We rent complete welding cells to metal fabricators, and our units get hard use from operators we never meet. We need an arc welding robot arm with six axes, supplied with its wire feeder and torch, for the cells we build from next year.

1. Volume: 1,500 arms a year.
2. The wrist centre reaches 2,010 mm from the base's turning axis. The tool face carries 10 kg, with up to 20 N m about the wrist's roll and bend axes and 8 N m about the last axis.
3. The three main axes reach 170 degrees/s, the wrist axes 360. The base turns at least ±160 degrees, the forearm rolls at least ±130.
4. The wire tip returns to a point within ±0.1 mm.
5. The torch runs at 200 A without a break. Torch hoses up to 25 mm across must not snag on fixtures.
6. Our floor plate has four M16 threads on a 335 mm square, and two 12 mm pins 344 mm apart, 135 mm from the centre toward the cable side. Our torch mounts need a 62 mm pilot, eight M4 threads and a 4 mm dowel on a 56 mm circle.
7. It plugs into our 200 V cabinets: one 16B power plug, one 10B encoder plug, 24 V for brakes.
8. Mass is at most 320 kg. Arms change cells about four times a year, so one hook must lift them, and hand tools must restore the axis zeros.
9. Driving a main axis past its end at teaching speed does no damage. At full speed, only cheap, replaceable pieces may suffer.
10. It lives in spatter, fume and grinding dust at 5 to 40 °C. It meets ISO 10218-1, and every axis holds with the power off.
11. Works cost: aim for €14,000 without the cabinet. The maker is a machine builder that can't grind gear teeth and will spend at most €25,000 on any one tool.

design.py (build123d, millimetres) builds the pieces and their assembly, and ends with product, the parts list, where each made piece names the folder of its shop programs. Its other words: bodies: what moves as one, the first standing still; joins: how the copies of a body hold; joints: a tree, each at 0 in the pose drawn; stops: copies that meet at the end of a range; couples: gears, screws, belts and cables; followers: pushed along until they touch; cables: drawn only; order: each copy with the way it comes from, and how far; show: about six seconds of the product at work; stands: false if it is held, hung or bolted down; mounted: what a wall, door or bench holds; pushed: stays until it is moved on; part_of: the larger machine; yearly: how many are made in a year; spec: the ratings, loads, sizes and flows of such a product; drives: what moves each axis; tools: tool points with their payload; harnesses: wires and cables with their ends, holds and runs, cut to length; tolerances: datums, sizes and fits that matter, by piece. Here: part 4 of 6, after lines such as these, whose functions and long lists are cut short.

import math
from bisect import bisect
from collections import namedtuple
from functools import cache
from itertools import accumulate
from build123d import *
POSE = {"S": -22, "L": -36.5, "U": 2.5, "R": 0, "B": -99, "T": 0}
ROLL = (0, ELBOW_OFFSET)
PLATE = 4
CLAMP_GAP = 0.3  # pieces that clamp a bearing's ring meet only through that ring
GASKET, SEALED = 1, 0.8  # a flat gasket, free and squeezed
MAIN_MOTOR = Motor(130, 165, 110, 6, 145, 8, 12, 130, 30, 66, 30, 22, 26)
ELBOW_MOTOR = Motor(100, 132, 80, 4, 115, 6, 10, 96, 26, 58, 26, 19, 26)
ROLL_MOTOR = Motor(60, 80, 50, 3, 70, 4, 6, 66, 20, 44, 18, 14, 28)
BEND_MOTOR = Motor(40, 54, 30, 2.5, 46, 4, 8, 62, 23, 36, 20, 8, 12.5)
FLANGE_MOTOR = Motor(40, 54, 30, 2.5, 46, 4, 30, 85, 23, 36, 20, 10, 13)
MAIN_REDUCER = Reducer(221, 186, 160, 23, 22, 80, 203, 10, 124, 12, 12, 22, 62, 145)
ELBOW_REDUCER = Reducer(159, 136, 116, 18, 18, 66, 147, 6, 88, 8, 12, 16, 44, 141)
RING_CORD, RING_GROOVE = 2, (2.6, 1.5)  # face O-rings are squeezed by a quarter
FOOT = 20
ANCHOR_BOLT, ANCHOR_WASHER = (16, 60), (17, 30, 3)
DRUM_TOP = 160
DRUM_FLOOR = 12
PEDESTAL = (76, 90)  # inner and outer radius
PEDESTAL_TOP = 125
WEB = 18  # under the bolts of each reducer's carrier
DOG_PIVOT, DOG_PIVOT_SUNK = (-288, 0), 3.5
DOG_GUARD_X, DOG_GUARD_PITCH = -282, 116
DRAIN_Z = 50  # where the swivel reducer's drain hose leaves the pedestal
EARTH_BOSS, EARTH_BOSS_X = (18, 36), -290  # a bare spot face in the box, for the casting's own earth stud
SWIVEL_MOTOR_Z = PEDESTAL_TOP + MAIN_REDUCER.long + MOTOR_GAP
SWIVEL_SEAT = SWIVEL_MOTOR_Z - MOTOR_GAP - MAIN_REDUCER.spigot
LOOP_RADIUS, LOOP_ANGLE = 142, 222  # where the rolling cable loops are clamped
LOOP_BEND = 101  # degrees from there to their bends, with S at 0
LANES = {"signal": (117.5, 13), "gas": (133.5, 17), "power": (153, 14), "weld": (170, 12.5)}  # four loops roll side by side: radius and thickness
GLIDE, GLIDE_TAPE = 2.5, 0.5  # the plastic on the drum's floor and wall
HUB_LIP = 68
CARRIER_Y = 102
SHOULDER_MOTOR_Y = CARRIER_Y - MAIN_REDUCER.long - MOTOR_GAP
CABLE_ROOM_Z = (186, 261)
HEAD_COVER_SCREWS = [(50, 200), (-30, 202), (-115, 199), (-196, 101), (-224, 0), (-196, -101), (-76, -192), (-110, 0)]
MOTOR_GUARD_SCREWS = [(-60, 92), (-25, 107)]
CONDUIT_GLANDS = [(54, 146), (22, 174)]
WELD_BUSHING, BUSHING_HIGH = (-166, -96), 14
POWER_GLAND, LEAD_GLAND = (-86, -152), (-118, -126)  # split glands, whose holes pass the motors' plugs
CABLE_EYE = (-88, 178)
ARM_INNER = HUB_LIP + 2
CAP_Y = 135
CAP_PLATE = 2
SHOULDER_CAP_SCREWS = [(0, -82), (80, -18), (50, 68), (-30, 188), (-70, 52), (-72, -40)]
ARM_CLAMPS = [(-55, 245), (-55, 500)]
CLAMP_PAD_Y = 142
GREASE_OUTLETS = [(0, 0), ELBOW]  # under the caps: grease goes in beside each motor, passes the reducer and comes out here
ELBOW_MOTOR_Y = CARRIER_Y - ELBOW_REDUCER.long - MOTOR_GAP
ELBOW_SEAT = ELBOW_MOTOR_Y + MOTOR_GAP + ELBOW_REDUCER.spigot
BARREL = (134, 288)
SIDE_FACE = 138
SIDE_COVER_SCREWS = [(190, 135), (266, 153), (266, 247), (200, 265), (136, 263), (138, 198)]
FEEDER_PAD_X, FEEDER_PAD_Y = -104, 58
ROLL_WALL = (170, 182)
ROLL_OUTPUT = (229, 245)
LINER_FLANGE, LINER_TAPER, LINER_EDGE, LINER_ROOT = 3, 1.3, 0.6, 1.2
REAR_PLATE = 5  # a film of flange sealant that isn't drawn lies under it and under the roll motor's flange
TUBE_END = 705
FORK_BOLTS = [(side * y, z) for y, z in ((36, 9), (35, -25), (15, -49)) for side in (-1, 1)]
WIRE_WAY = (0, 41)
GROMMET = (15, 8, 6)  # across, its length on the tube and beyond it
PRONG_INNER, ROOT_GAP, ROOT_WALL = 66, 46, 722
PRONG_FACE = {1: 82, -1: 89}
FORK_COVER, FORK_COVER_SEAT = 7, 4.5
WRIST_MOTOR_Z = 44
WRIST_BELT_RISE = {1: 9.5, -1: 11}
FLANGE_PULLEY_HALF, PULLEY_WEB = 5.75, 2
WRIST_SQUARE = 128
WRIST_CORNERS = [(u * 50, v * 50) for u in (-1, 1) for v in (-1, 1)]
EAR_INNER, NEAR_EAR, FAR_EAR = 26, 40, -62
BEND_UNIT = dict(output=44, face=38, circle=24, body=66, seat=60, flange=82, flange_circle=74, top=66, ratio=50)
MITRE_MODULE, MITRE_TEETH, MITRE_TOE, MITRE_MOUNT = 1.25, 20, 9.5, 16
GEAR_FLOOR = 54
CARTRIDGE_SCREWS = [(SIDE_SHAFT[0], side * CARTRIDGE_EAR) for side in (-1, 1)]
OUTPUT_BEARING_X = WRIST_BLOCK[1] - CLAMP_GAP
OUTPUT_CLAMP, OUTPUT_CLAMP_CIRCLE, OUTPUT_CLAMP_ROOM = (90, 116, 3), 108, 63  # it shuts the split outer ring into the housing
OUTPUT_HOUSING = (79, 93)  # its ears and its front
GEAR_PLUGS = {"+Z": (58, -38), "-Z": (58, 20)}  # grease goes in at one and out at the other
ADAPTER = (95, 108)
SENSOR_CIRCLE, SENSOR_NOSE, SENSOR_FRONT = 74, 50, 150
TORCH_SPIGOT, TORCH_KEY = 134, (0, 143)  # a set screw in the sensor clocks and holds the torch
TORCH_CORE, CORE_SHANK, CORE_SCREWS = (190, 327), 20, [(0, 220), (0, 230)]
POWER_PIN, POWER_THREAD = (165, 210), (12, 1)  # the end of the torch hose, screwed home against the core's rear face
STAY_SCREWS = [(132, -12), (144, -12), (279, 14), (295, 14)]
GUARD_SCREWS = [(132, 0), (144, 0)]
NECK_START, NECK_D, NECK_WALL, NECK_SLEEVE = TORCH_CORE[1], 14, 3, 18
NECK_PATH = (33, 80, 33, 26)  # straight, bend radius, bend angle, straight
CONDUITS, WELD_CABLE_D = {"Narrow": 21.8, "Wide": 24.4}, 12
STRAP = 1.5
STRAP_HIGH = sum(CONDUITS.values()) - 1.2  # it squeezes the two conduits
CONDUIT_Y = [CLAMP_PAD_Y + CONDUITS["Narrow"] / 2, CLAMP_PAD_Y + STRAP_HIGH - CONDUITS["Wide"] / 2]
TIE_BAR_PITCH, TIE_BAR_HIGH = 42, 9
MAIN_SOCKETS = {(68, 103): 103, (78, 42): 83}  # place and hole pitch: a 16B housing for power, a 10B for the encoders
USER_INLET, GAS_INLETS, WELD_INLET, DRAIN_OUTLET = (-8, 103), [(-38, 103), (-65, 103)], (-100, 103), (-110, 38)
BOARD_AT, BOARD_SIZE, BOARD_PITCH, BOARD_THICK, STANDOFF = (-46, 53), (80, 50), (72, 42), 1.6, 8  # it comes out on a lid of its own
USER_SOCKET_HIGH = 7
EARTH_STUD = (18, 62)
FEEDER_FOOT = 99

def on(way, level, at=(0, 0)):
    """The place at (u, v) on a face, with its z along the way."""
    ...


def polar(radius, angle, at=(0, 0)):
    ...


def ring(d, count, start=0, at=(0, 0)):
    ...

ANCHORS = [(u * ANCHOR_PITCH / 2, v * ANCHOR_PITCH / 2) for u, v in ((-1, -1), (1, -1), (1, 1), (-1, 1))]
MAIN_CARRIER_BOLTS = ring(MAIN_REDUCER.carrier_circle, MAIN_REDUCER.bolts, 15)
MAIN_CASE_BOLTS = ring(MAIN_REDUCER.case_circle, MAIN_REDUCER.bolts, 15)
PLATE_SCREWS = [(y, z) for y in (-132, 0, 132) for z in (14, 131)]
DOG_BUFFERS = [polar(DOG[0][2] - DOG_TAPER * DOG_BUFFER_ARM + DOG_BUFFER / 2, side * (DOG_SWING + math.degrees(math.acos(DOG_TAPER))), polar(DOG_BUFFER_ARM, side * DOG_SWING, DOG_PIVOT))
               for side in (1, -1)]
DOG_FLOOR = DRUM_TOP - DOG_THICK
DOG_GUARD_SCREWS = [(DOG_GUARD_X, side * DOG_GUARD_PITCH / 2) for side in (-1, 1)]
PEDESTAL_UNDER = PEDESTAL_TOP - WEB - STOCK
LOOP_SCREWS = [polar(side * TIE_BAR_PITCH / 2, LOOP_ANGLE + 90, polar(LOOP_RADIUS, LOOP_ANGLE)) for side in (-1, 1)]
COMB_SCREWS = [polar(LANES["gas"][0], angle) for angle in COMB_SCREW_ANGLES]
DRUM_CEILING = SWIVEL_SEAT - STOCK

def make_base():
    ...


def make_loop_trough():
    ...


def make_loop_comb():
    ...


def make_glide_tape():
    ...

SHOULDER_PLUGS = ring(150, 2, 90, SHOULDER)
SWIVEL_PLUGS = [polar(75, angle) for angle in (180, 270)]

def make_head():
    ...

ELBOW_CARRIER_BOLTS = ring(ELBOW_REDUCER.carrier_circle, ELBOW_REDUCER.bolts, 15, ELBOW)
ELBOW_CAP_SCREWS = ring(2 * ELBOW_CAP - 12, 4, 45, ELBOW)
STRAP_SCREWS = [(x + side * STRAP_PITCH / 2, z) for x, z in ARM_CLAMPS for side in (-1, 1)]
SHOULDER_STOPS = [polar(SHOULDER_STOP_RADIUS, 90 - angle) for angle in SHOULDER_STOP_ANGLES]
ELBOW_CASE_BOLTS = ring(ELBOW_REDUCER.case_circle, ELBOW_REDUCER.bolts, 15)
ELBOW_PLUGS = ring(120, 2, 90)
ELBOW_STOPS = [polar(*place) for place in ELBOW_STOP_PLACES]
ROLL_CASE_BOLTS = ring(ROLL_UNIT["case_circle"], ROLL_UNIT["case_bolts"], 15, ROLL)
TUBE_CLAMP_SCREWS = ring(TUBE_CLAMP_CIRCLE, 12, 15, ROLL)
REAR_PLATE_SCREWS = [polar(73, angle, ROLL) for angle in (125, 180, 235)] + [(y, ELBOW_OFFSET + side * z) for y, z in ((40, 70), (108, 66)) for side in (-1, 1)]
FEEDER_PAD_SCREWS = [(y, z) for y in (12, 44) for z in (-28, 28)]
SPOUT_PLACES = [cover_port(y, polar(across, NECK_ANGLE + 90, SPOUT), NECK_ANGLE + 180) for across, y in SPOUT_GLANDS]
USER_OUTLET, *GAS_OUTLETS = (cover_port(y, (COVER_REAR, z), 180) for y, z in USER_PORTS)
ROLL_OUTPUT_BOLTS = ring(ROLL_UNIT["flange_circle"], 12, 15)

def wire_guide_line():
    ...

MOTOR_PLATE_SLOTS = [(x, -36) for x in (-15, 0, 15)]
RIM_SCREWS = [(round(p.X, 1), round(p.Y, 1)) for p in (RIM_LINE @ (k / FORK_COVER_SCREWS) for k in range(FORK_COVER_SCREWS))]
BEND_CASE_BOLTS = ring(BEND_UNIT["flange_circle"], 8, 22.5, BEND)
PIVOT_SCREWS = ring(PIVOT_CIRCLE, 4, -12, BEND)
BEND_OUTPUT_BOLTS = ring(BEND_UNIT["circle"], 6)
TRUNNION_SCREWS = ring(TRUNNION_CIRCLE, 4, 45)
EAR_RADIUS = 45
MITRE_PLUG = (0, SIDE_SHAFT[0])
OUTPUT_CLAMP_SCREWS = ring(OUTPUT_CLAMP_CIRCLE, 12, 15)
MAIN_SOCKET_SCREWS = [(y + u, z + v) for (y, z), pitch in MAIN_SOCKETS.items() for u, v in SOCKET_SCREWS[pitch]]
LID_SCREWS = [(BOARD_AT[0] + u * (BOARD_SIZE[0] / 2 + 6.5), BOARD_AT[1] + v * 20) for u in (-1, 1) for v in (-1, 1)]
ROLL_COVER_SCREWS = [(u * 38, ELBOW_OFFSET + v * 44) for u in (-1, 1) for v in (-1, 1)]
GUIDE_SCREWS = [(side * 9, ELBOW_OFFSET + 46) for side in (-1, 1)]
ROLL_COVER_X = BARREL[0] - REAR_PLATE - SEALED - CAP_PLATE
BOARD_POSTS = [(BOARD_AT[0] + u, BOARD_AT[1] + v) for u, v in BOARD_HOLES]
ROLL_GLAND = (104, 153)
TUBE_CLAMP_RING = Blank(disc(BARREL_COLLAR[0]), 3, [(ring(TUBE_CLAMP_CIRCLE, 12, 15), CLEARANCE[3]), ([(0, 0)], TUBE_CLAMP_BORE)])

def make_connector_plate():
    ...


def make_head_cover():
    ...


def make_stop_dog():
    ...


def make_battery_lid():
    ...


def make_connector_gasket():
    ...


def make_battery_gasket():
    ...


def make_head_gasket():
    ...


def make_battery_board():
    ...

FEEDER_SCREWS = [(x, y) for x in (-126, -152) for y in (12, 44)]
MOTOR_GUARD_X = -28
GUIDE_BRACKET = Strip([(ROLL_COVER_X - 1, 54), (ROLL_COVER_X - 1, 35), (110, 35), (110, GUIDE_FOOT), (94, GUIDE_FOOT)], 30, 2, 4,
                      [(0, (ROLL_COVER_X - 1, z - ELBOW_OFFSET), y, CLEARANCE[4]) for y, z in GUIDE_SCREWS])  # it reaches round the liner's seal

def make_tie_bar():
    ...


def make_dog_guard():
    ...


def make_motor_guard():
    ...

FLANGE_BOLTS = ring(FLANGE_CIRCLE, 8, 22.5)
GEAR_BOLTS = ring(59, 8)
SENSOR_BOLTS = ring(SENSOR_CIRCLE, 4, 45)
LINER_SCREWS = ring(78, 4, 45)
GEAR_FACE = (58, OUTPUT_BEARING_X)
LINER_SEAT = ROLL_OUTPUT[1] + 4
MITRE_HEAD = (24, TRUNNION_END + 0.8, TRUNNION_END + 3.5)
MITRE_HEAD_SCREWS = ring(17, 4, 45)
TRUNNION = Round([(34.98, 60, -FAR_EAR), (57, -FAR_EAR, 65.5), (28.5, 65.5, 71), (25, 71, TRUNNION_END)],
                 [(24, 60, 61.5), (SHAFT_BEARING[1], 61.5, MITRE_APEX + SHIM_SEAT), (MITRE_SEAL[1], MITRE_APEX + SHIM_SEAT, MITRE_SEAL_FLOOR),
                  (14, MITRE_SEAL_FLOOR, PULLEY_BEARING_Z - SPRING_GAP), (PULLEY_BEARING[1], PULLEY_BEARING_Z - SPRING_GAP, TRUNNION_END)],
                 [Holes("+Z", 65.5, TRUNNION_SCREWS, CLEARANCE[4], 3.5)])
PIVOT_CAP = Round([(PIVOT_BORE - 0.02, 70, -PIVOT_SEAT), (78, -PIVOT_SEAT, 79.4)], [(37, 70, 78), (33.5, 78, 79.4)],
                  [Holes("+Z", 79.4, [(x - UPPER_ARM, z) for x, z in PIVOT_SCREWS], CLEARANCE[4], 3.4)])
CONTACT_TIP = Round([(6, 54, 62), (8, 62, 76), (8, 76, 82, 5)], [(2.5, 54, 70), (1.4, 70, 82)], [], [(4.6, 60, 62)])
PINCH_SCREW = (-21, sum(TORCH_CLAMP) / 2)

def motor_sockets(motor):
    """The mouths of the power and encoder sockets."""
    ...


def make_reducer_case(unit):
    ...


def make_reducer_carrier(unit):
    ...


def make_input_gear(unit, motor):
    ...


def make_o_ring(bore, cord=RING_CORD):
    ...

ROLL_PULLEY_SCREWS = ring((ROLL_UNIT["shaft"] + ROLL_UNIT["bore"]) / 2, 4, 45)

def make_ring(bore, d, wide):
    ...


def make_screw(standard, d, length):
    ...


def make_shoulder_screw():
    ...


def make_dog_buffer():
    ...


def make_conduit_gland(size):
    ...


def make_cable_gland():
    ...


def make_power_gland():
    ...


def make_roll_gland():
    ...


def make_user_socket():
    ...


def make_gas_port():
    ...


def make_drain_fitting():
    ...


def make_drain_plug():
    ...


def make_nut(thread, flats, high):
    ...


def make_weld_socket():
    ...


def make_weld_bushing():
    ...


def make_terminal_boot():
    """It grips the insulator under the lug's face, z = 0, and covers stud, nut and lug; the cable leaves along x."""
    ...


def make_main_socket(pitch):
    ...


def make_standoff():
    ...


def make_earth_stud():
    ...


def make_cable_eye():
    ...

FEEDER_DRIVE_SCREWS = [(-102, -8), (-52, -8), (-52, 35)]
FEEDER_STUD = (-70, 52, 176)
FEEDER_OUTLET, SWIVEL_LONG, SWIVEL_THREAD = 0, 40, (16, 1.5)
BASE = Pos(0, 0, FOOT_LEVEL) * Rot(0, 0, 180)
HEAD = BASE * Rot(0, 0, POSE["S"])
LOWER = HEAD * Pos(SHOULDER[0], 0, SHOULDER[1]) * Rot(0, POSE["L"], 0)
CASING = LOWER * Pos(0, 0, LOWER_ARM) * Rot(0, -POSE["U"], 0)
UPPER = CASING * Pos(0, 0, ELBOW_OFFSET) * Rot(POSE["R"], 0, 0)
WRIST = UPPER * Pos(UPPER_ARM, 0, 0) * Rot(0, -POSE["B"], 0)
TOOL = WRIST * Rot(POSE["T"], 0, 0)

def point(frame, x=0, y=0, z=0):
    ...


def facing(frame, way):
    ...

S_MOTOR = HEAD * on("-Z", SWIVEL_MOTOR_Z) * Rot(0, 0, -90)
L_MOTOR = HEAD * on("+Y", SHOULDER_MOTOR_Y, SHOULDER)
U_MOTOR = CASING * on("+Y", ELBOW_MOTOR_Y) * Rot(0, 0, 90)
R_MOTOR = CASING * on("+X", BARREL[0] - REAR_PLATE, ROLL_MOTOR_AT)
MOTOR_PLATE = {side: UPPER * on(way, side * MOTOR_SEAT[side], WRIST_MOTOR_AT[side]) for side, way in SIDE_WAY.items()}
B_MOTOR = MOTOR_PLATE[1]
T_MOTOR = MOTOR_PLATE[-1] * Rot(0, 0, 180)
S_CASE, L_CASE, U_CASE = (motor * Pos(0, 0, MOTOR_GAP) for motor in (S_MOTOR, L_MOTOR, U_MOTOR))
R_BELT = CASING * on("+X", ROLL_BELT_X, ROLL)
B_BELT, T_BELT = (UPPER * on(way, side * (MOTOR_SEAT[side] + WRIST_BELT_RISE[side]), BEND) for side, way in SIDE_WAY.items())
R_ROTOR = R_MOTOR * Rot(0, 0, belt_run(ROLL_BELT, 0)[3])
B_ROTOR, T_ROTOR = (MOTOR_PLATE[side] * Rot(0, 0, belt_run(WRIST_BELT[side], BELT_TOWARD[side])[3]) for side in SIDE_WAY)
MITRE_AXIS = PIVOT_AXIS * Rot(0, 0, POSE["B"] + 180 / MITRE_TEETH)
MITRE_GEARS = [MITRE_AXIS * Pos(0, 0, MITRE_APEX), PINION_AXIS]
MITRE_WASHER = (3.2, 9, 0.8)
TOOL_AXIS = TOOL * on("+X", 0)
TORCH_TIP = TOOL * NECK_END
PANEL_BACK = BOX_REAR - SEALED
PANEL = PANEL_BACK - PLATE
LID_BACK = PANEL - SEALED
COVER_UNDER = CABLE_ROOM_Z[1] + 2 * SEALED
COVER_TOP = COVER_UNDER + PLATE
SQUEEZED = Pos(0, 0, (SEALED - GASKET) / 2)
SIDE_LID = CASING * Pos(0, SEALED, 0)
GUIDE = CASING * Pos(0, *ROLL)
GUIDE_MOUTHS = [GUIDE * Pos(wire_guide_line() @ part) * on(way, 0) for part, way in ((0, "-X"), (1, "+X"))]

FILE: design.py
DRAIN_FITTINGS = [BASE * on("-Z", PEDESTAL_UNDER), BASE * on("-X", PANEL, DRAIN_OUTLET)]
STOPS = [*(LOWER * on("-Y", ARM_INNER, at) for at in SHOULDER_STOPS), *(CASING * on("+Y", HUB_LIP, at) for at in ELBOW_STOPS)]
TERMINALS = [HEAD * on("+Z", COVER_TOP + BUSHING_HIGH, WELD_BUSHING) * Rot(0, 0, 105), CASING * on("+Y", FEEDER_STUD[1], FEEDER_STUD[::2])]
LOOP_BARS = [BASE * Rot(0, 0, LOOP_ANGLE) * Pos(LOOP_RADIUS, 0, DRUM_FLOOR + GLIDE) * Rot(0, 0, -90),
             HEAD * Rot(0, 0, LOOP_ANGLE) * Pos(LOOP_RADIUS, 0, DRUM_CEILING) * Rot(180, 0, 0) * Rot(0, 0, -90)]
EYE = HEAD * on("+Z", COVER_TOP, CABLE_EYE) * Rot(0, 0, -45)
GEARED_MOTORS = ("Swivel", "Shoulder", "Elbow")
MOTORS = {"Swivel": (MAIN_MOTOR, S_MOTOR), "Shoulder": (MAIN_MOTOR, L_MOTOR), "Elbow": (ELBOW_MOTOR, U_MOTOR),
          "Roll": (ROLL_MOTOR, R_MOTOR), "Bend": (BEND_MOTOR, B_MOTOR), "Flange": (FLANGE_MOTOR, T_MOTOR)}

# Screws: the body that carries them, their size, and the face that their heads bear on
# All go in with thread locker; plugs, and motor bolts that reach a grease room, with thread sealant. Neither is drawn

Screws = namedtuple("Screws", "body standard d length frame way level points")
CAP, BUTTON, PLUG = "ISO4762", "ISO7380", "ISO4026"
CENTRE = [(0, 0)]
SCREWS = {
    "Anchor bolt": Screws("base", CAP, *ANCHOR_BOLT, BASE, "+Z", FOOT + ANCHOR_WASHER[2], ANCHORS),
    "Dog cover screw": Screws("base", CAP, 5, 10, BASE, "+Z", DRUM_TOP + STRAP, DOG_GUARD_SCREWS),
    "Swivel carrier bolt": Screws("base", CAP, 12, 35, BASE, "-Z", PEDESTAL_TOP - WEB, MAIN_CARRIER_BOLTS),
    "Base tie bar screw": Screws("base", BUTTON, 4, 12, BASE, "+Z", DRUM_FLOOR + GLIDE + STRAP, LOOP_SCREWS),
    "Connector plate screw": Screws("base", CAP, 5, 12, BASE, "-X", PANEL, PLATE_SCREWS),
    "Socket screw": Screws("base", CAP, 4, 8, BASE, "-X", PANEL - 4, MAIN_SOCKET_SCREWS),
    "Board screw": Screws("base", BUTTON, 3, 6, BASE, "+X", LID_BACK + STANDOFF + BOARD_THICK, BOARD_POSTS),
    "Battery lid screw": Screws("base", CAP, 4, 10, BASE, "-X", LID_BACK - PLATE, LID_SCREWS),
    "Swivel case bolt": Screws("head", CAP, 10, 40, HEAD, "-Z", SWIVEL_SEAT - MAIN_REDUCER.flange, MAIN_CASE_BOLTS),
    "Head tie bar screw": Screws("head", BUTTON, 4, 10, HEAD, "-Z", DRUM_CEILING - STRAP, LOOP_SCREWS),
    "Comb screw": Screws("head", BUTTON, 4, 10, HEAD, "-Z", DRUM_CEILING - GLIDE, COMB_SCREWS),
    "Swivel grease plug": Screws("head", PLUG, 10, 10, HEAD, "+Z", SWIVEL_MOTOR_Z, SWIVEL_PLUGS),
    "Swivel motor bolt": Screws("head", CAP, 8, 25, S_MOTOR, "-Z", -MAIN_MOTOR.flange, ring(MAIN_MOTOR.circle, 4, 45)),  # a long key reaches the two under the hub
    "Swivel gear screw": Screws("swivel rotor", CAP, 6, 20, S_CASE, "+Z", 20, CENTRE),
    "Shoulder case bolt": Screws("head", CAP, 10, 40, L_CASE, "+Z", MAIN_REDUCER.spigot + MAIN_REDUCER.flange, MAIN_CASE_BOLTS),
    "Shoulder grease plug": Screws("head", PLUG, 10, 10, HEAD, "-Y", SHOULDER_MOTOR_Y, SHOULDER_PLUGS),
    "Shoulder motor bolt": Screws("head", CAP, 8, 25, L_MOTOR, "-Z", -MAIN_MOTOR.flange, ring(MAIN_MOTOR.circle, 4, 45)),
    "Shoulder gear screw": Screws("shoulder rotor", CAP, 6, 20, L_CASE, "+Z", 20, CENTRE),
    "Head cover screw": Screws("head", BUTTON, 5, 12, HEAD, "+Z", COVER_TOP, HEAD_COVER_SCREWS),
    "Motor guard screw": Screws("head", BUTTON, 5, 16, HEAD, "+Z", COVER_TOP + STRAP, MOTOR_GUARD_SCREWS),
    "Shoulder carrier bolt": Screws("lower arm", CAP, 12, 35, LOWER, "+Y", CARRIER_Y + WEB, MAIN_CARRIER_BOLTS),
    "Elbow carrier bolt": Screws("lower arm", CAP, 8, 35, LOWER, "+Y", CARRIER_Y + WEB, ELBOW_CARRIER_BOLTS),
    "Grease outlet plug": Screws("lower arm", PLUG, 10, 10, LOWER, "+Y", CARRIER_Y + WEB, GREASE_OUTLETS),
    "Hub cover screw": Screws("lower arm", BUTTON, 4, 8, LOWER, "+Y", CAP_Y + CAP_PLATE, SHOULDER_CAP_SCREWS + ELBOW_CAP_SCREWS),
    "Conduit clamp screw": Screws("lower arm", CAP, 5, 10, LOWER, "+Y", CLAMP_PAD_Y + STRAP, STRAP_SCREWS),
    "Elbow case bolt": Screws("elbow", CAP, 6, 30, CASING, "+Y", ELBOW_SEAT + ELBOW_REDUCER.flange, ELBOW_CASE_BOLTS),
    "Elbow grease plug": Screws("elbow", PLUG, 10, 10, CASING, "-Y", ELBOW_MOTOR_Y, ELBOW_PLUGS),
    "Elbow motor bolt": Screws("elbow", CAP, 6, 20, U_MOTOR, "-Z", -ELBOW_MOTOR.flange, ring(ELBOW_MOTOR.circle, 4, 45)),
    "Elbow gear screw": Screws("elbow rotor", CAP, 6, 20, U_CASE, "+Z", 20, CENTRE),
    "Roll case bolt": Screws("elbow", CAP, 5, 20, CASING, "-X", ROLL_WALL[0], ROLL_CASE_BOLTS),
    "Tube clamp screw": Screws("elbow", CAP, 3, 10, CASING, "+X", BARREL[1] + CLAMP_GAP + TUBE_CLAMP_RING.thick, TUBE_CLAMP_SCREWS),
    "Roll plate screw": Screws("elbow", CAP, 4, 12, CASING, "-X", BARREL[0] - REAR_PLATE, REAR_PLATE_SCREWS),
    "Roll cover screw": Screws("elbow", BUTTON, 4, 8, CASING, "-X", ROLL_COVER_X, ROLL_COVER_SCREWS),
    "Guide screw": Screws("elbow", BUTTON, 4, 6, CASING, "-X", ROLL_COVER_X - GUIDE_BRACKET.thick, GUIDE_SCREWS),
    "Roll motor bolt": Screws("elbow", CAP, 4, 10, R_MOTOR, "-Z", -ROLL_MOTOR.flange, ring(ROLL_MOTOR.circle, 4, 45)),
    "Roll rotor screw": Screws("roll rotor", CAP, 4, 10, R_ROTOR, "+Z", ROLL_MOTOR.shaft_long + 3, CENTRE),
    "Roll pulley screw": Screws("roll input", CAP, 3, 12, R_BELT, "-Z", -4, ROLL_PULLEY_SCREWS),
    "Elbow cover screw": Screws("elbow", CAP, 4, 25, SIDE_LID, "+Y", SIDE_FACE + 18, SIDE_COVER_SCREWS),
    "Feeder bracket screw": Screws("elbow", CAP, 6, 16, CASING, "-X", FEEDER_PAD_X - 4, FEEDER_PAD_SCREWS),
    "Feeder screw": Screws("elbow", CAP, 6, 12, CASING, "-Z", FEEDER_FOOT - 4, FEEDER_SCREWS),
    "Feeder drive screw": Screws("elbow", CAP, 5, 30, CASING, "+Z", 178, FEEDER_DRIVE_SCREWS),
    "Roll output bolt": Screws("upper arm", CAP, 6, 30, UPPER, "-X", ROLL_OUTPUT[0], ROLL_OUTPUT_BOLTS),
    "Liner screw": Screws("upper arm", BUTTON, 3, 8, UPPER, "+X", LINER_SEAT + LINER_FLANGE, LINER_SCREWS),
    "Fork bolt": Screws("upper arm", CAP, 8, 30, UPPER, "+X", ROOT_WALL, FORK_BOLTS),
    "Bend case bolt": Screws("upper arm", CAP, 4, 16, UPPER, "+Y", BEND_UNIT["top"], BEND_CASE_BOLTS),
    "Pivot cap screw": Screws("upper arm", BUTTON, 4, 12, UPPER, "-Y", -PIVOT_CAP.outside[-1][2], PIVOT_SCREWS),
    "Bend motor bolt": Screws("upper arm", BUTTON, 4, 8, B_MOTOR, "+Z", 3, ring(BEND_MOTOR.circle, 4, 45)),
    "Flange motor bolt": Screws("upper arm", BUTTON, 4, 8, T_MOTOR, "+Z", 3, ring(FLANGE_MOTOR.circle, 4, 45)),
    "Bend plate screw": Screws("upper arm", BUTTON, 4, 10, MOTOR_PLATE[1], "+Z", 3, MOTOR_PLATE_SLOTS),
    "Flange plate screw": Screws("upper arm", BUTTON, 4, 10, MOTOR_PLATE[-1], "+Z", 3, MOTOR_PLATE_SLOTS),
    "Bend cover screw": Screws("upper arm", BUTTON, 4, 12, UPPER, "+Y", PRONG_FACE[1] + SEALED + FORK_COVER_SEAT, RIM_SCREWS),
    "Flange cover screw": Screws("upper arm", BUTTON, 4, 12, UPPER, "-Y", -PRONG_FACE[-1] - SEALED - FORK_COVER_SEAT, RIM_SCREWS),
    "Bend rotor screw": Screws("bend rotor", BUTTON, 3, 8, B_ROTOR, "+Z", WRIST_BELT_RISE[1] + 4.5, CENTRE),
    "Flange rotor screw": Screws("flange rotor", BUTTON, 4, 8, T_ROTOR, "+Z", FLANGE_MOTOR.shaft_long + PULLEY_WEB, CENTRE),
    "Bend input screw": Screws("bend input", BUTTON, 3, 8, B_BELT, "+Z", 4.5, CENTRE),
    "Mitre shaft screw": Screws("mitre shaft", BUTTON, 3, 5, MITRE_AXIS, "+Z", MITRE_HEAD[2] + PULLEY_WEB, MITRE_HEAD_SCREWS),
    "Driving mitre screw": Screws("mitre shaft", BUTTON, 3, 6, MITRE_GEARS[0], "-Z", MITRE_TOE - MITRE_WASHER[2], CENTRE),
    "Driven mitre screw": Screws("pinion shaft", BUTTON, 3, 6, MITRE_GEARS[1], "-Z", MITRE_TOE - MITRE_WASHER[2], CENTRE),
    "Bend output bolt": Screws("wrist", CAP, 5, 12, WRIST, "-Y", EAR_INNER + 6, BEND_OUTPUT_BOLTS),
    "Trunnion screw": Screws("wrist", BUTTON, 4, 10, WRIST, "-Y", -TRUNNION.outside[1][2], TRUNNION_SCREWS),
    "Cartridge screw": Screws("wrist", CAP, 3, 8, WRIST, "+X", GEAR_FLOOR, CARTRIDGE_SCREWS),
    "Output clamp screw": Screws("wrist", CAP, 3, 10, WRIST, "-X", OUTPUT_BEARING_X - OUTPUT_CLAMP[2], OUTPUT_CLAMP_SCREWS),
    "Output housing screw": Screws("wrist", CAP, 5, 20, WRIST, "+X", OUTPUT_HOUSING[0], WRIST_CORNERS),
    "Gear filler plug": Screws("wrist", CAP, 6, 8, WRIST, "+Z", WRIST_SQUARE / 2 - 0.1, [GEAR_PLUGS["+Z"]]),
    "Gear drain plug": Screws("wrist", PLUG, 6, 6, WRIST, "-Z", 0.5 - WRIST_SQUARE / 2, [GEAR_PLUGS["-Z"]]),
    "Mitre filler plug": Screws("wrist", PLUG, 6, 6, WRIST, "+Z", EAR_RADIUS, [MITRE_PLUG]),
    "Mitre drain plug": Screws("wrist", PLUG, 6, 6, WRIST, "-Z", -EAR_RADIUS, [MITRE_PLUG]),
    "Flange gear screw": Screws("flange", CAP, 3, 16, TOOL, "-X", GEAR_FACE[0], GEAR_BOLTS),
    "Adapter screw": Screws("flange", CAP, 4, 10, TOOL, "+X", ADAPTER[1] - 4.5, FLANGE_BOLTS),
    "Sensor screw": Screws("flange", CAP, 5, 16, TOOL, "+X", ADAPTER[1] + 6, SENSOR_BOLTS),
    "Core set screw": Screws("flange", PLUG, 5, 8, TOOL_AXIS, "-X", -16, CORE_SCREWS),
    "Torch set screw": Screws("flange", PLUG, 5, 10, TOOL_AXIS, "+Y", SENSOR_NOSE / 2, [TORCH_KEY]),
    "Near stay screw": Screws("flange", BUTTON, 4, 10, TOOL, "+Y", SENSOR_NOSE / 2 + 3, STAY_SCREWS),
    "Far stay screw": Screws("flange", BUTTON, 4, 10, TOOL, "-Y", -SENSOR_NOSE / 2 - 3, STAY_SCREWS),
    "Torch guard screw": Screws("flange", CAP, 4, 10, TOOL, "-Z", -SENSOR_NOSE / 2 - 4, GUARD_SCREWS),
    "Pinch screw": Screws("flange", CAP, 5, 20, TOOL_AXIS, "+X", SENSOR_NOSE / 2 - 14, [PINCH_SCREW]),
}


def screws(name):
    row = SCREWS[name]
    return [row.frame * on(row.way, row.level, at) * make_screw(row.standard, row.d, row.length) for at in row.points]


# Wiring. The cabinet holds the amplifiers, the brake supply and the two-channel stop circuit, which cuts the drives and drops the brakes.
#   Main socket: six amplifier outputs, 200 V: S and L 16 A, U 6 A, R 2.5 A, B 1.5 A, T 1 A, each with its earth; six brake outputs, 24 V, 0.3 to 0.8 A
#   That socket's leading PE contact and the installer's earth meet on the plate's stud; a 6 mm2 lead bonds this to a stud in the base casting
#   Encoder socket: six encoder inputs, each 5 V 0.15 A, a data pair and its screen; the battery board keeps their counts on 3.6 V
#   User sockets: 14 conductors, 24 V, for the feeder's motor (3.3 A), its gas valve and the collision sensor; two gas hoses
#   Weld socket: welding current, 200 A without end; the return runs through the work
WELD_AMPS = 200


def end(copy, by, place, **more):
    return {"on": copy, "by": by, "at": point(place), "out": facing(place, "+Z"), "row": facing(place, "+X"), **more}


def contacts(copy, by, place, count, columns, pitch):
    """An end whose wires stand in a grid."""
    rows = math.ceil(count / columns)
    return end(copy, by, place, pins={str(k + 1): point(place, (k % columns - (columns - 1) / 2) * pitch, (k // columns - (rows - 1) / 2) * pitch) for k in range(count)})


def hold(place, way="+Z", **by):
    return {"at": point(place), "along": facing(place, way), **by}


def round_axis(frame, radius, angle, z):
    return point(frame, *polar(radius, angle), z)


def covered(cover, *via):
    return {"via": list(via), "cover": cover}


def loop_holds(lane):
    """The upper tie is closed while the head hangs over the drum."""
    radius, thick = LANES[lane]
    base, head = (bar * Pos(0, radius - LOOP_RADIUS, TIE_BAR_HIGH + thick / 2) for bar in LOOP_BARS)
    return {f"base {lane}": hold(base, "+X", tie="Tie bar-1"), f"head {lane}": hold(head, "+X", tie="Tie bar-2", after="@head")}


def swivel_loop(lane):
    """One of the loops that roll round the pedestal as the head turns."""
    radius, low, high, bend = LANES[lane][0], 25, 162, LOOP_BEND + POSE["S"] / 2
    rise = (high - low) / 2
    length = round(2 * radius * math.radians(LOOP_BEND) + math.pi * rise)
    way = [(35, low), (70, low), *((bend + math.degrees(out / radius), z) for out, z in (polar(rise, angle, (0, low + rise)) for angle in range(-90, 91, 45))), (55, high), (15, high)]
    return [f"base {lane}", length, *(round_axis(BASE, radius, LOOP_ANGLE + angle, z) for angle, z in way), f"head {lane}"]


def conduit_holds(k):
    size = list(CONDUITS)[k - 1]
    return {f"head gland {k}": hold(HEAD * on("+Z", COVER_TOP + 12, CONDUIT_GLANDS[k - 1]), by=f"{size} conduit gland-1"),
            f"spout {k}": hold(SIDE_LID * SPOUT_PLACES[k - 1] * Pos(0, 0, 12), "-Z", by=f"{size} conduit gland-2"),
            **{f"{name} clamp {k}": hold(LOWER * Pos(x, CONDUIT_Y[k - 1], z), by=f"Conduit clamp-{n}") for n, (name, (x, z)) in enumerate(zip(("lower", "upper"), ARM_CLAMPS), 1)}}


def conduit(k, bore, lower, upper):
    """From the head past the shoulder, through both clamps and past the elbow."""
    y = CONDUIT_Y[k - 1] + 3 * k
    return covered(f"conduit {bore}", f"head gland {k}", lower, point(HEAD, 92, y, 385), point(HEAD, 114, y, 475), point(HEAD, 88, y, 565), f"lower clamp {k}", 257, f"upper clamp {k}",
                   upper, point(LOWER, -52, y, 680), point(LOWER, 0, y, 820), f"spout {k}")


Feed = namedtuple("Feed", "motor copy size amps brake_amps power_plug encoder_plug")
MOTOR_LINES = {"S": Feed("Swivel", "Main {}-1", "4 mm2", 16, 0.8, "M23 6", "M12 8"), "L": Feed("Shoulder", "Main {}-2", "4 mm2", 16, 0.8, "M23 6", "M12 8"),
               "U": Feed("Elbow", "Elbow {}-1", "0.75 mm2", 6, 0.5, "M17 6", "M12 8"), "R": Feed("Roll", "Roll {}-1", "AWG22", 2.5, 0.3, "M12 power 6", "M12 8"),
               "B": Feed("Bend", "Bend {}-1", "AWG24", 1.5, 0.3, "Micro-Fit 2x3", "JST GH 7"), "T": Feed("Flange", "Flange {}-1", "AWG24", 1, 0.3, "Micro-Fit 2x3", "JST GH 7")}
# The plug pairs that lie on the wall under the elbow cover, where the upper arm's harness parts: the axes that each serves, its housing, its place and its row
LINKS = {"power": {"U": ("Mini-Fit 2x3", (208, 144.5), "+X"), "R": ("Micro-Fit 2x3", (226, 143.6), "+X"), "BT": ("Micro-Fit 2x6", (260.4, 182), "+Z")},
         "encoder": {"UR": ("JST PHD 2x7", (261, 202), "+Z"), "BT": ("DF11 2x7", (261, 220), "+Z")}}


def motor_end(axis, kind):
    line = MOTOR_LINES[axis]
    (motor, frame), encoder = MOTORS[line.motor], kind == "encoder"
    mouth = motor_sockets(motor)[encoder]
    plug = end(line.copy.format("encoder" if encoder else "stator"), line.encoder_plug if encoder else line.power_plug, frame * on("+X", mouth[0], mouth[1:]), keyed="lead length and axis tag")
    if axis in "BT":
        plug.update(fitted_in_place=True, after=line.copy.format("stator"))  # its contacts pass the wire guide bare; it is plugged before the motor goes into the fork
    if axis == "R":
        plug.update(row=facing(CASING, "+X"), exit=facing(CASING, "-Z"))
    return {f"{axis} {kind}": plug}


def link_ends(kind, mate=None):
    """One half of each plug pair; mate names the harness that has the other."""
    return {f"{axes} {kind} link": {**end("Elbow housing-1", plug, CASING * on("-Y" if mate else "+Y", SIDE_FACE, at), row=facing(CASING, row)), **({"mates": f"{mate}.{axes} {kind} link"} if mate else {})}
            for axes, (plug, at, row) in LINKS[kind].items()}

def far_end(axis, kind):
    """Where the base's harness leaves an axis: the end, and the pins before this axis's own."""
    axes = next((axes for axes in LINKS[kind] if axis in axes), None)
    return (f"{axes} {kind} link", axes.index(axis) * (7 if kind == "encoder" else 6)) if axes else (f"{axis} {kind}", 0)


def power_wires(axis, start, finish):
    line = MOTOR_LINES[axis]
    brake = "AWG24" if axis in "BT" else "AWG22"
    cores = [("U", f"{line.size} PTFE red", line.amps), ("V", f"{line.size} PTFE white", line.amps), ("W", f"{line.size} PTFE blue", line.amps), ("PE", f"{line.size} PTFE green-yellow", 0),
             ("BRAKE+", f"{brake} PTFE brown", line.brake_amps), ("BRAKE-", f"{brake} PTFE black", line.brake_amps)]
    return [[net if net == "PE" else f"{axis}_{net}", *(f"{name}.{before + pin}" for name, before in (start, finish)), wire, load] for pin, (net, wire, load) in enumerate(cores, 1)]


def encoder_cable(axis, start, finish):
    cores = (("5V", "red", 0.15), ("0V", "black", 0.15), ("DATA+", "blue", 0.02), ("DATA-", "white", 0.02), ("SCREEN", "grey", 0))
    return {"kind": "5x0.14 screened robot cable, two twisted pairs and a drain wire", "d": 3.4, "from": start[0], "to": finish[0],
            "cores": [[f"{axis}_{net}", str(start[1] + pin), str(finish[1] + pin), colour, load] for pin, (net, colour, load) in enumerate(cores, 1)]}


def battery_wires(axis, start, finish):
    return [[net, f"{start[0]}.{start[1] + pin}", f"{finish[0]}.{finish[1] + 5 + pin}", f"AWG26 PTFE {colour}", 0.001] for pin, net, colour in ((1, f"BAT_{axis}", "orange"), (2, "GND", "grey"))]


def inside_panel(at, depth):
    return BASE * on("+X", PANEL + depth, at)


def inside_cover(port, depth):
    return SIDE_LID * port * Rot(180, 0, 0) * Pos(0, 0, depth)


POWER_SOCKET, ENCODER_SOCKET = MAIN_SOCKETS
DRUM_OPEN = "Base tie bar screw-2"  # the loops are laid in their lanes before the head shuts the drum


def power_harness():
    """Motor and brake wires, and the two gas hoses, which have a loop of their own."""
    ends = {"power": contacts("Main socket-1", "solder", inside_panel(POWER_SOCKET, 12), 36, 9, 5), **motor_end("S", "power"), **motor_end("L", "power"), **link_ends("power")}
    for k in (1, 2):
        ends[f"gas {k} in"] = end(f"Gas port-{k}", "fitting", inside_panel(GAS_INLETS[k - 1], 12))
        ends[f"gas {k} out"] = end(f"Gas port-{k + 2}", "fitting", inside_cover(GAS_OUTLETS[k - 1], 12))
    return {"name": "Power", "after": DRUM_OPEN, "ends": ends,
            "holds": {"box": hold(BASE * Pos(-215, -40, 62), "+X"), **loop_holds("power"), **loop_holds("gas"), "room": hold(HEAD * Rot(0, 0, 155) * Pos(156, 0, 222), "-Y"),
                      "gland": hold(HEAD * on("+Z", COVER_TOP + 9, POWER_GLAND), by="Power gland-1"), "main motors": hold(HEAD * Pos(*POWER_GLAND, COVER_TOP + 39)),
                      "cover": hold(SIDE_LID * SPOUT_PLACES[1] * Pos(0, 0, -28), "-Z"), **conduit_holds(2)},
            "runs": [covered("braid", "power", 325, point(BASE, -255, 40, 70), point(BASE, -200, -30, 32), *swivel_loop("power"), 200, round_axis(HEAD, 156, 186, 186), "room"),
                     ["gas 1 in", 115, "box"], ["gas 2 in", 118, "box"], covered("braid", "box", 140, *swivel_loop("gas"), 190, round_axis(HEAD, 141, 184, 184), "room"),
                     covered("braid", "room", 260, point(HEAD, -25, 174, 212), "head gland 2"),
                     covered("braid", "room", 490, *(round_axis(HEAD, *at) for at in ((152, 143, 226), (176, 132, 236), (197, 145, 238), (196, 170, 228), (198, 195, 212), (184, 224, 212))), "gland"),
                     covered("sleeve", "gland", 30, "main motors"), covered("sleeve", "main motors", 262, "L power"),
                     covered("sleeve", "main motors", 185, point(HEAD, -68, -178, 356), point(HEAD, -20, -192, 348), "S power"),
                     conduit(2, 18, 535, 440), ["spout 2", 40, "cover"],
                     ["cover", 98, point(SIDE_LID, 178, 172, 200), "gas 1 out"], ["cover", 125, point(SIDE_LID, 186, 168, 214), "gas 2 out"],
                     *(["cover", length, f"{axes} power link"] for axes, length in zip(LINKS["power"], (110, 130, 165)))],
            "wires": [wire for k, axis in enumerate(MOTOR_LINES) for wire in power_wires(axis, ("power", 6 * k), far_end(axis, "power"))],
            "cables": [{"kind": "black soft PU hose 8x5", "d": 8, "from": f"gas {k} in", "to": f"gas {k} out"} for k in (1, 2)]}


def signal_harness():
    """Encoders, their battery and the user's conductors keep apart from the motor wires as far as the elbow."""
    return {"name": "Signal", "after": DRUM_OPEN,
            "ends": {"encoders": contacts("Encoder socket-1", "solder", inside_panel(ENCODER_SOCKET, 12), 30, 10, 4), "battery": {"board": "Battery board-1", "ref": "J1"},
                     "user in": contacts("User socket-1", "solder", inside_panel(USER_INLET, 10), 14, 4, 3.5), "user out": contacts("User socket-2", "solder", inside_cover(USER_OUTLET, 10), 14, 4, 3.5),
                     **motor_end("S", "encoder"), **motor_end("L", "encoder"), **link_ends("encoder")},
            "holds": {"box": hold(BASE * Pos(-185, 20, 55), "+X"), **loop_holds("signal"), "room": hold(HEAD * Rot(0, 0, 155) * Pos(131, 0, 218), "-Y"),
                      "gland": hold(HEAD * on("+Z", COVER_TOP + 9, LEAD_GLAND), by="Cable gland-1"), "main motors": hold(HEAD * Pos(-108, -128, 335)),
                      "cover": hold(SIDE_LID * SPOUT_PLACES[0] * Pos(0, 0, -20), "-Z"), **conduit_holds(1)},
            "runs": [["encoders", 155, "box"], ["user in", 155, "box"], covered("sleeve", "battery", 260, point(BASE, -262, -20, 112), point(BASE, -250, 50, 118), point(BASE, -240, 60, 70), "box"),
                     covered("braid", "box", 150, *swivel_loop("signal"), 170, round_axis(HEAD, 127, 182, 182), "room"),
                     covered("braid", "room", 260, point(HEAD, 10, 146, 212), "head gland 1"),
                     covered("braid", "room", 320, *(round_axis(HEAD, *at) for at in ((134, 141, 236), (130, 160, 254), (132, 198, 246), (150, 220, 222))), "gland"),
                     covered("sleeve", "gland", 63, "main motors"), *(covered("sleeve", "main motors", *lead) for lead in ((150, "S encoder"), (265, "L encoder"))),
                     conduit(1, 16, 539, 440), ["spout 1", 32, "cover"], ["cover", 125, point(SIDE_LID, 168, 184, 200), "user out"],
                     *(["cover", length, f"{axes} encoder link"] for axes, length in zip(LINKS["encoder"], (160, 170)))],
            "wires": [*([f"USER{pin}", f"user in.{pin}", f"user out.{pin}", "0.5 mm2 PTFE grey", 3.3 if pin < 3 else 0.3] for pin in range(1, 15)),
                      *(wire for k, axis in enumerate(MOTOR_LINES) for wire in battery_wires(axis, ("battery", 2 * k), far_end(axis, "encoder")))],
            "cables": [encoder_cable(axis, ("encoders", 5 * k), far_end(axis, "encoder")) for k, axis in enumerate(MOTOR_LINES)]}


def base_weld_harness():
    return {"name": "Base weld", "after": DRUM_OPEN,
            "ends": {"socket": end("Weld socket-1", "ring M8", BASE * on("-Z", WELD_INLET[1], (PANEL + 22, WELD_INLET[0])), row=facing(BASE, "+X")),
                     "bushing": end("Weld bushing-1", "ring M8", HEAD * Pos(*WELD_BUSHING, COVER_TOP - 16) * on("+Y", 0), row=[0, 0, -1])},
            "holds": loop_holds("weld"),
            "runs": [covered("braid", "socket", 235, point(BASE, -255, -85, 32), point(BASE, -185, -72, 28), *swivel_loop("weld"), 260, round_axis(HEAD, 166, 192, 172), round_axis(HEAD, 167, 178, 210), "bushing")],
            "wires": [["WELD", "socket.1", "bushing.1", "50 mm2 silicone flex black", WELD_AMPS]]}


def earth_harness():
    return {"name": "Earth", "after": "Earth stud-1",
            "ends": {"PE contact": end("Main socket-1", "ferrule", inside_panel((POWER_SOCKET[0] - 37, POWER_SOCKET[1]), 12)),
                     "stud": end("Earth stud-1", "ring M6", BASE * on("+Y", EARTH_STUD[0], (PANEL_BACK + 8, EARTH_STUD[1])), row=facing(BASE, "+X"))},
            "runs": [["PE contact", 60, "stud"]],
            "wires": [["PE", "PE contact.1", "stud.1", "4 mm2 PTFE green-yellow", 0]]}


def bond_harness():
    """It earths the base casting, and is long enough to stay on while the connector plate is off."""
    return {"name": "Bond", "after": "Connector gasket-1",
            "ends": {"plate": end("Earth stud-1", "ring M6", BASE * on("+Z", EARTH_STUD[1], (PANEL_BACK + 10, EARTH_STUD[0])), row=facing(BASE, "+X")),
                     "casting": end("Earth stud-2", "ring M6", BASE * on("+Y", EARTH_BOSS[0], (EARTH_BOSS_X - 8, EARTH_BOSS[1])), row=facing(BASE, "-X"))},
            "runs": [["plate", 165, point(BASE, -285, 22, 100), point(BASE, -275, 55, 75), point(BASE, -290, 62, 45), "casting"]],
            "wires": [["PE", "plate.1", "casting.1", "6 mm2 flex green-yellow", 0]]}


def drain_harness():
    return {"name": "Drain", "after": DRUM_OPEN,
            "ends": {"pedestal": end("Drain fitting-1", "fitting", DRAIN_FITTINGS[0] * Pos(0, 0, 7)), "plate": end("Drain fitting-2", "fitting", inside_panel(DRAIN_OUTLET, 12))},
            "runs": [["pedestal", 404, point(BASE, -PEDESTAL[0], 0, DRAIN_Z), point(BASE, -150, -15, 82), point(BASE, -215, -78, 75), "plate"]],
            "cables": [{"kind": "black soft PU hose 10x7", "d": 10, "from": "pedestal", "to": "plate"}]}


def upper_arm_harness():
    ends = {**link_ends("power", "Power"), **link_ends("encoder", "Signal")}
    wires, cables, guide = [], [], wire_guide_line()
    for axis in "URBT":
        (link, before), encoder = far_end(axis, "encoder"), (f"{axis} encoder", 0)
        ends |= motor_end(axis, "power") | motor_end(axis, "encoder")
        wires += power_wires(axis, far_end(axis, "power"), (f"{axis} power", 0)) + battery_wires(axis, (link, before + 5), encoder)
        cables.append(encoder_cable(axis, (link, before), encoder))
    ends["B encoder"]["exit"] = facing(UPPER, "-Y")
    return {"name": "Upper arm", "after": "@fork", "ends": ends,
            "holds": {"side box": hold(CASING * Pos(170, *ROLL_GLAND), "-X"), "gland": hold(CASING * on("-X", BARREL[0] - REAR_PLATE - 9, ROLL_GLAND), by="Roll gland-1"),
                      **{f"guide {k}": hold(place * Pos(0, 0, GROMMET[2] / 2), by=f"Guide grommet-{k}") for k, place in enumerate(GUIDE_MOUTHS, 1)},
                      "bush": hold(UPPER * on("+X", TUBE_END + 6, WIRE_WAY), by="Wire bush-1"), "flange motor": hold(UPPER * Pos(780, -54, WRIST_MOTOR_Z), "+X")},
            "runs": [*([f"{axes} {kind} link", length, "side box"] for kind, lengths in (("power", (55, 75, 115)), ("encoder", (125, 140))) for axes, length in zip(LINKS[kind], lengths)),
                     covered("braid", "side box", 50, "gland"), *(covered("sleeve", "gland", *lead) for lead in ((90, "R power"), (120, "R encoder"))),
                     *(covered("sleeve", "gland", length, point(CASING, 55, 50, 145), point(CASING, 38, -30, 150), plug) for length, plug in ((255, "U power"), (315, "U encoder"))),
                     covered("sleeve", "gland", 195, point(CASING, 62, 84, 158), point(CASING, 48, 45, 190), "guide 1",
                             round(guide.length + GROMMET[2]), *(point(GUIDE, *guide @ part) for part in (0.3, 0.66, 0.74, 0.84, 0.92)), "guide 2", 455, point(UPPER, 520, 0, 40), "bush"),
                     ["bush", 175, *(point(UPPER, 727, y, z) for y, z in ((25, 28), (62, 28), (76, 44), (62, 60), (32, 58))), "B power"],  # loops that let the motor come out plugged
                     ["bush", 175, *(point(UPPER, *at) for at in ((726, -25, 58), (730, -62, 58), (746, -70, 44), (738, -60, 30))), "B encoder"],
                     ["bush", 100, point(UPPER, 731, -42, WRIST_MOTOR_Z - 14), "flange motor"], ["flange motor", 65, "T power"], ["flange motor", 115, "T encoder"]],
            "wires": wires, "cables": cables}


def weld_harness():
    """The welding cable lies on the head's cover, climbs beside the conduits and hangs in a loop to the feeder."""
    ties = {name: hold(LOWER * Pos(x, CLAMP_PAD_Y + STRAP_HIGH + STRAP + WELD_CABLE_D / 2, z), tie=f"Conduit clamp-{k + 1}")
            for k, (name, (x, z)) in enumerate(zip(("lower clamp", "upper clamp"), ARM_CLAMPS))}
    return {"name": "Weld", "after": "Elbow cover screw-1",
            "ends": {"head": end("Weld bushing-1", "ring M8", TERMINALS[0] * on("+X", 0), row=[0, 0, 1], fitted_in_place=True),
                     "feeder": end("Feeder drive-1", "ring M8", TERMINALS[1] * on("+X", 0), row=facing(CASING, "+Y"))},
            "holds": {"eye": hold(EYE * Pos(0, 0, 15), "+Y", by="Cable eye-1"), **ties},
            "runs": [{"via": ["head", 0, point(TERMINALS[0], 40, 0, 3), point(HEAD, -184, 10, COVER_TOP + 7), point(HEAD, -163, 85, COVER_TOP + 6), point(HEAD, -124, 140, COVER_TOP + 9), "eye"], "dressed": True},
                     ["eye", 625, point(HEAD, 0, 235, 281), point(HEAD, 80, 218, 400), point(HEAD, 80, 210, 535), "lower clamp", 258, "upper clamp",
                      700, point(LOWER, -115, 198, 620), point(LOWER, -290, 160, 750), point(LOWER, -260, 90, 900), "feeder"]],
            "wires": [["WELD", "head.1", "feeder.1", "50 mm2 silicone flex black", WELD_AMPS]]}


def feeder_harness():
    return {"name": "Feeder",
            "ends": {"plug": end("User socket-2", "push-pull 14", SIDE_LID * USER_OUTLET * Pos(0, 0, USER_SOCKET_HIGH), exit=facing(CASING, "-Y")),
                     "feeder": contacts("Feeder drive-1", "lead", CASING * on("+X", -24, (30, 205)), 6, 3, 1.6)},
            "runs": [["plug", 240, point(CASING, 70, 90, 242), "feeder"]],
            "cables": [{"kind": "6x0.5 robot cable", "d": 7, "from": "plug", "to": "feeder", "cores": [[f"USER{pin}", str(pin), str(pin), "black", 3.3 if pin < 3 else 0.3] for pin in range(1, 7)]}]}


def gas_harness():
    return {"name": "Gas",
            "ends": {"port": end("Gas port-3", "fitting", SIDE_LID * GAS_OUTLETS[0] * Pos(0, 0, 18)), "valve": end("Feeder drive-1", "fitting", CASING * on("+Z", 218, (-45, 20)))},
            "runs": [["port", 245, point(CASING, 50, 115, 245), point(CASING, -10, 45, 258), "valve"]],
            "cables": [{"kind": "black PU hose 8x5", "d": 8, "from": "port", "to": "valve"}]}


def through_the_arm(y):
    return [point(UPPER, 300, y), point(UPPER, 700, y), point(UPPER, 880, y, 8), point(UPPER, 985, y, 38), point(UPPER, 1052, y, 20), point(TOOL, 50, y)]


def torch_harness():
    """The torch's power hose carries the wire in its liner, the gas round that, and the current in its braid. It turns in the swivel at the feeder."""
    return {"name": "Torch",
            "ends": {"feeder": end("Hose swivel-1", "fitting", CASING * on("+X", FEEDER_OUTLET + SWIVEL_LONG, ROLL)), "torch": end("Power pin-1", "fitting", TOOL * on("-X", POWER_PIN[0]), after="Power pin-1")},
            "runs": [["feeder", 1218, *through_the_arm(0), "torch"]],
            "cables": [{"kind": "black torch power hose 13x6, torsion robot cable with 42 mm2 of copper braid", "d": 13, "from": "feeder", "to": "torch", "amps": WELD_AMPS}]}


def sensor_harness():
    return {"name": "Sensor",
            "ends": {"feeder": end("Feeder drive-1", "M8 3", CASING * on("+X", -24, (-12, 172))),
                     "sensor": contacts("Collision sensor-1", "lead", TOOL * on("-X", ADAPTER[1] - 3, (-18.5, 0)) * Rot(0, 0, 90), 2, 2, 1.2)},
            "runs": [["feeder", 1225, *through_the_arm(-16), "sensor"]],
            "cables": [{"kind": "2x0.14 robot cable", "d": 2.8, "from": "feeder", "to": "sensor", "cores": [["USER5", "1", "1", "brown", 0.02], ["USER6", "3", "2", "blue", 0.02]]}]}


WIRE_LINER = {"d": 4, "finish": "steel",  # the spiral that guides the welding wire from the hose to the contact tip
              "through": [["flange", point(place), facing(place, "+Z")] for place in (TOOL_AXIS * Pos(0, 0, POWER_PIN[0]), TOOL_AXIS * Pos(0, 0, NECK_START + NECK_PATH[0]),
                                                                                      TORCH_TIP * Pos(0, 0, -NECK_PATH[3]), TORCH_TIP * Pos(0, 0, CONTACT_TIP.outside[0][1]))]}
HARNESSES = [power_harness(), signal_harness(), base_weld_harness(), earth_harness(), bond_harness(), drain_harness(), upper_arm_harness(),
             weld_harness(), feeder_harness(), gas_harness(), torch_harness(), sensor_harness()]


if __name__ == "__main__":
    assembly = Compound(children=[
        BASE * make_base(),  # Base-1
        *[BASE * on("+Z", FOOT, at) * make_ring(*ANCHOR_WASHER) for at in ANCHORS],  # Anchor washer
        BASE * make_loop_trough(),  # Loop trough-1
        HEAD * make_loop_comb(),  # Loop comb-1
        BASE * make_glide_tape(),  # Glide tape-1
        *[place * make_drain_fitting() for place in DRAIN_FITTINGS],  # Drain fitting
        DRAIN_FITTINGS[1] * make_drain_plug(),  # Drain plug-1
        BASE * on("+X", PANEL_BACK) * SQUEEZED * make_connector_gasket(),  # Connector gasket-1
        BASE * on("+X", PANEL) * make_connector_plate(),  # Connector plate-1
        BASE * on("-X", PANEL, POWER_SOCKET) * make_main_socket(MAIN_SOCKETS[POWER_SOCKET]),  # Main socket-1
        BASE * on("-X", PANEL, ENCODER_SOCKET) * make_main_socket(MAIN_SOCKETS[ENCODER_SOCKET]),  # Encoder socket-1
        *[place * make_user_socket() for place in (BASE * on("-X", PANEL, USER_INLET), SIDE_LID * USER_OUTLET)],  # User socket
        *[BASE * on("-X", PANEL, at) * make_gas_port() for at in GAS_INLETS],  # Gas port
        *[SIDE_LID * place * make_gas_port() for place in GAS_OUTLETS],  # Gas port
        BASE * on("-X", PANEL, WELD_INLET) * make_weld_socket(),  # Weld socket-1
        BASE * on("+X", LID_BACK) * SQUEEZED * make_battery_gasket(),  # Battery gasket-1
        BASE * on("+X", LID_BACK - PLATE) * make_battery_lid(),  # Battery lid-1
        *[BASE * on("+X", LID_BACK, at) * make_standoff() for at in BOARD_POSTS],  # Standoff
        BASE * on("+X", LID_BACK + STANDOFF, BOARD_AT) * make_battery_board(),  # Battery board-1
        BASE * on("+Z", DOG_FLOOR, DOG_PIVOT) * make_stop_dog(),  # Stop dog-1
        BASE * on("+Z", DOG_FLOOR - DOG_PIVOT_SUNK, DOG_PIVOT) * make_shoulder_screw(),  # Dog pivot-1
        *[BASE * on("+Z", DOG_FLOOR, at) * make_dog_buffer() for at in DOG_BUFFERS],  # Dog buffer
        BASE * Pos(DOG_GUARD_X, 0, DRUM_TOP) * Rot(0, 0, 90) * make_dog_guard(),  # Dog guard-1
        *[place * make_tie_bar() for place in LOOP_BARS],  # Tie bar
        HEAD * make_head(),  # Head-1
        HEAD * on("+Z", CABLE_ROOM_Z[1] + SEALED - GASKET) * make_head_gasket(),  # Head gasket-1
        HEAD * on("+Z", COVER_UNDER) * make_head_cover(),  # Head cover-1
        HEAD * Pos(MOTOR_GUARD_X, 0, COVER_TOP) * Rot(0, 0, 90) * make_motor_guard(),  # Motor guard-1
        *[place * make_conduit_gland("Narrow") for place in (HEAD * on("+Z", COVER_TOP, CONDUIT_GLANDS[0]), SIDE_LID * SPOUT_PLACES[0])],  # Narrow conduit gland
        *[place * make_conduit_gland("Wide") for place in (HEAD * on("+Z", COVER_TOP, CONDUIT_GLANDS[1]), SIDE_LID * SPOUT_PLACES[1])],  # Wide conduit gland
        HEAD * on("+Z", COVER_TOP, WELD_BUSHING) * make_weld_bushing(),  # Weld bushing-1
        *[place * make_terminal_boot() for place in TERMINALS],  # Terminal boot
        HEAD * on("+Z", COVER_TOP, LEAD_GLAND) * make_cable_gland(),  # Cable gland-1
        HEAD * on("+Z", COVER_TOP, POWER_GLAND) * make_power_gland(),  # Power gland-1
        CASING * on("-X", BARREL[0] - REAR_PLATE, ROLL_GLAND) * make_roll_gland(),  # Roll gland-1
        EYE * make_cable_eye(),  # Cable eye-1
        EYE * on("-Z", -PLATE) * make_nut(8, 13, 6.8),  # Eye nut-1
        *[HEAD * on("-Z", COVER_UNDER, at) * make_nut(25, 30, 3.5) for at in CONDUIT_GLANDS],  # Large lock nut
        BASE * on("+X", PANEL_BACK, WELD_INLET) * make_nut(25, 30, 3.5),  # Large lock nut-3
        *[HEAD * on("-Z", COVER_UNDER, at) * make_nut(20, 24, 3) for at in (WELD_BUSHING, LEAD_GLAND)],  # Small lock nut
        BASE * on("+X", PANEL_BACK, USER_INLET) * make_nut(20, 24, 3),  # Small lock nut-3
        *[BASE * place * make_earth_stud() for place in (on("+X", PANEL_BACK, EARTH_STUD), on("-X", EARTH_BOSS_X, EARTH_BOSS))],  # Earth stud
        BASE * on("-X", PANEL, EARTH_STUD) * make_nut(6, 10, 5.2),  # Earth nut-1
        *[place * make_reducer_case(MAIN_REDUCER) for place in (S_CASE, L_CASE)],  # Main reducer case
        BASE * on("-Z", PEDESTAL_TOP + MAIN_REDUCER.long) * make_reducer_carrier(MAIN_REDUCER),  # Main reducer carrier-1
        LOWER * on("+Y", CARRIER_Y - MAIN_REDUCER.long) * make_reducer_carrier(MAIN_REDUCER),  # Main reducer carrier-2
        *[place * make_input_gear(MAIN_REDUCER, MAIN_MOTOR) for place in (S_CASE, L_CASE)],  # Main input gear
        *[place * Pos(0, 0, 9.35) * make_o_ring(MAIN_REDUCER.body_d - 3) for place in (S_CASE, L_CASE)],  # Main O-ring
        *[place * Pos(0, 0, RING_GROOVE[1] / 2) * make_o_ring(MAIN_MOTOR.pilot) for place in (S_MOTOR, L_MOTOR)],  # Main motor O-ring
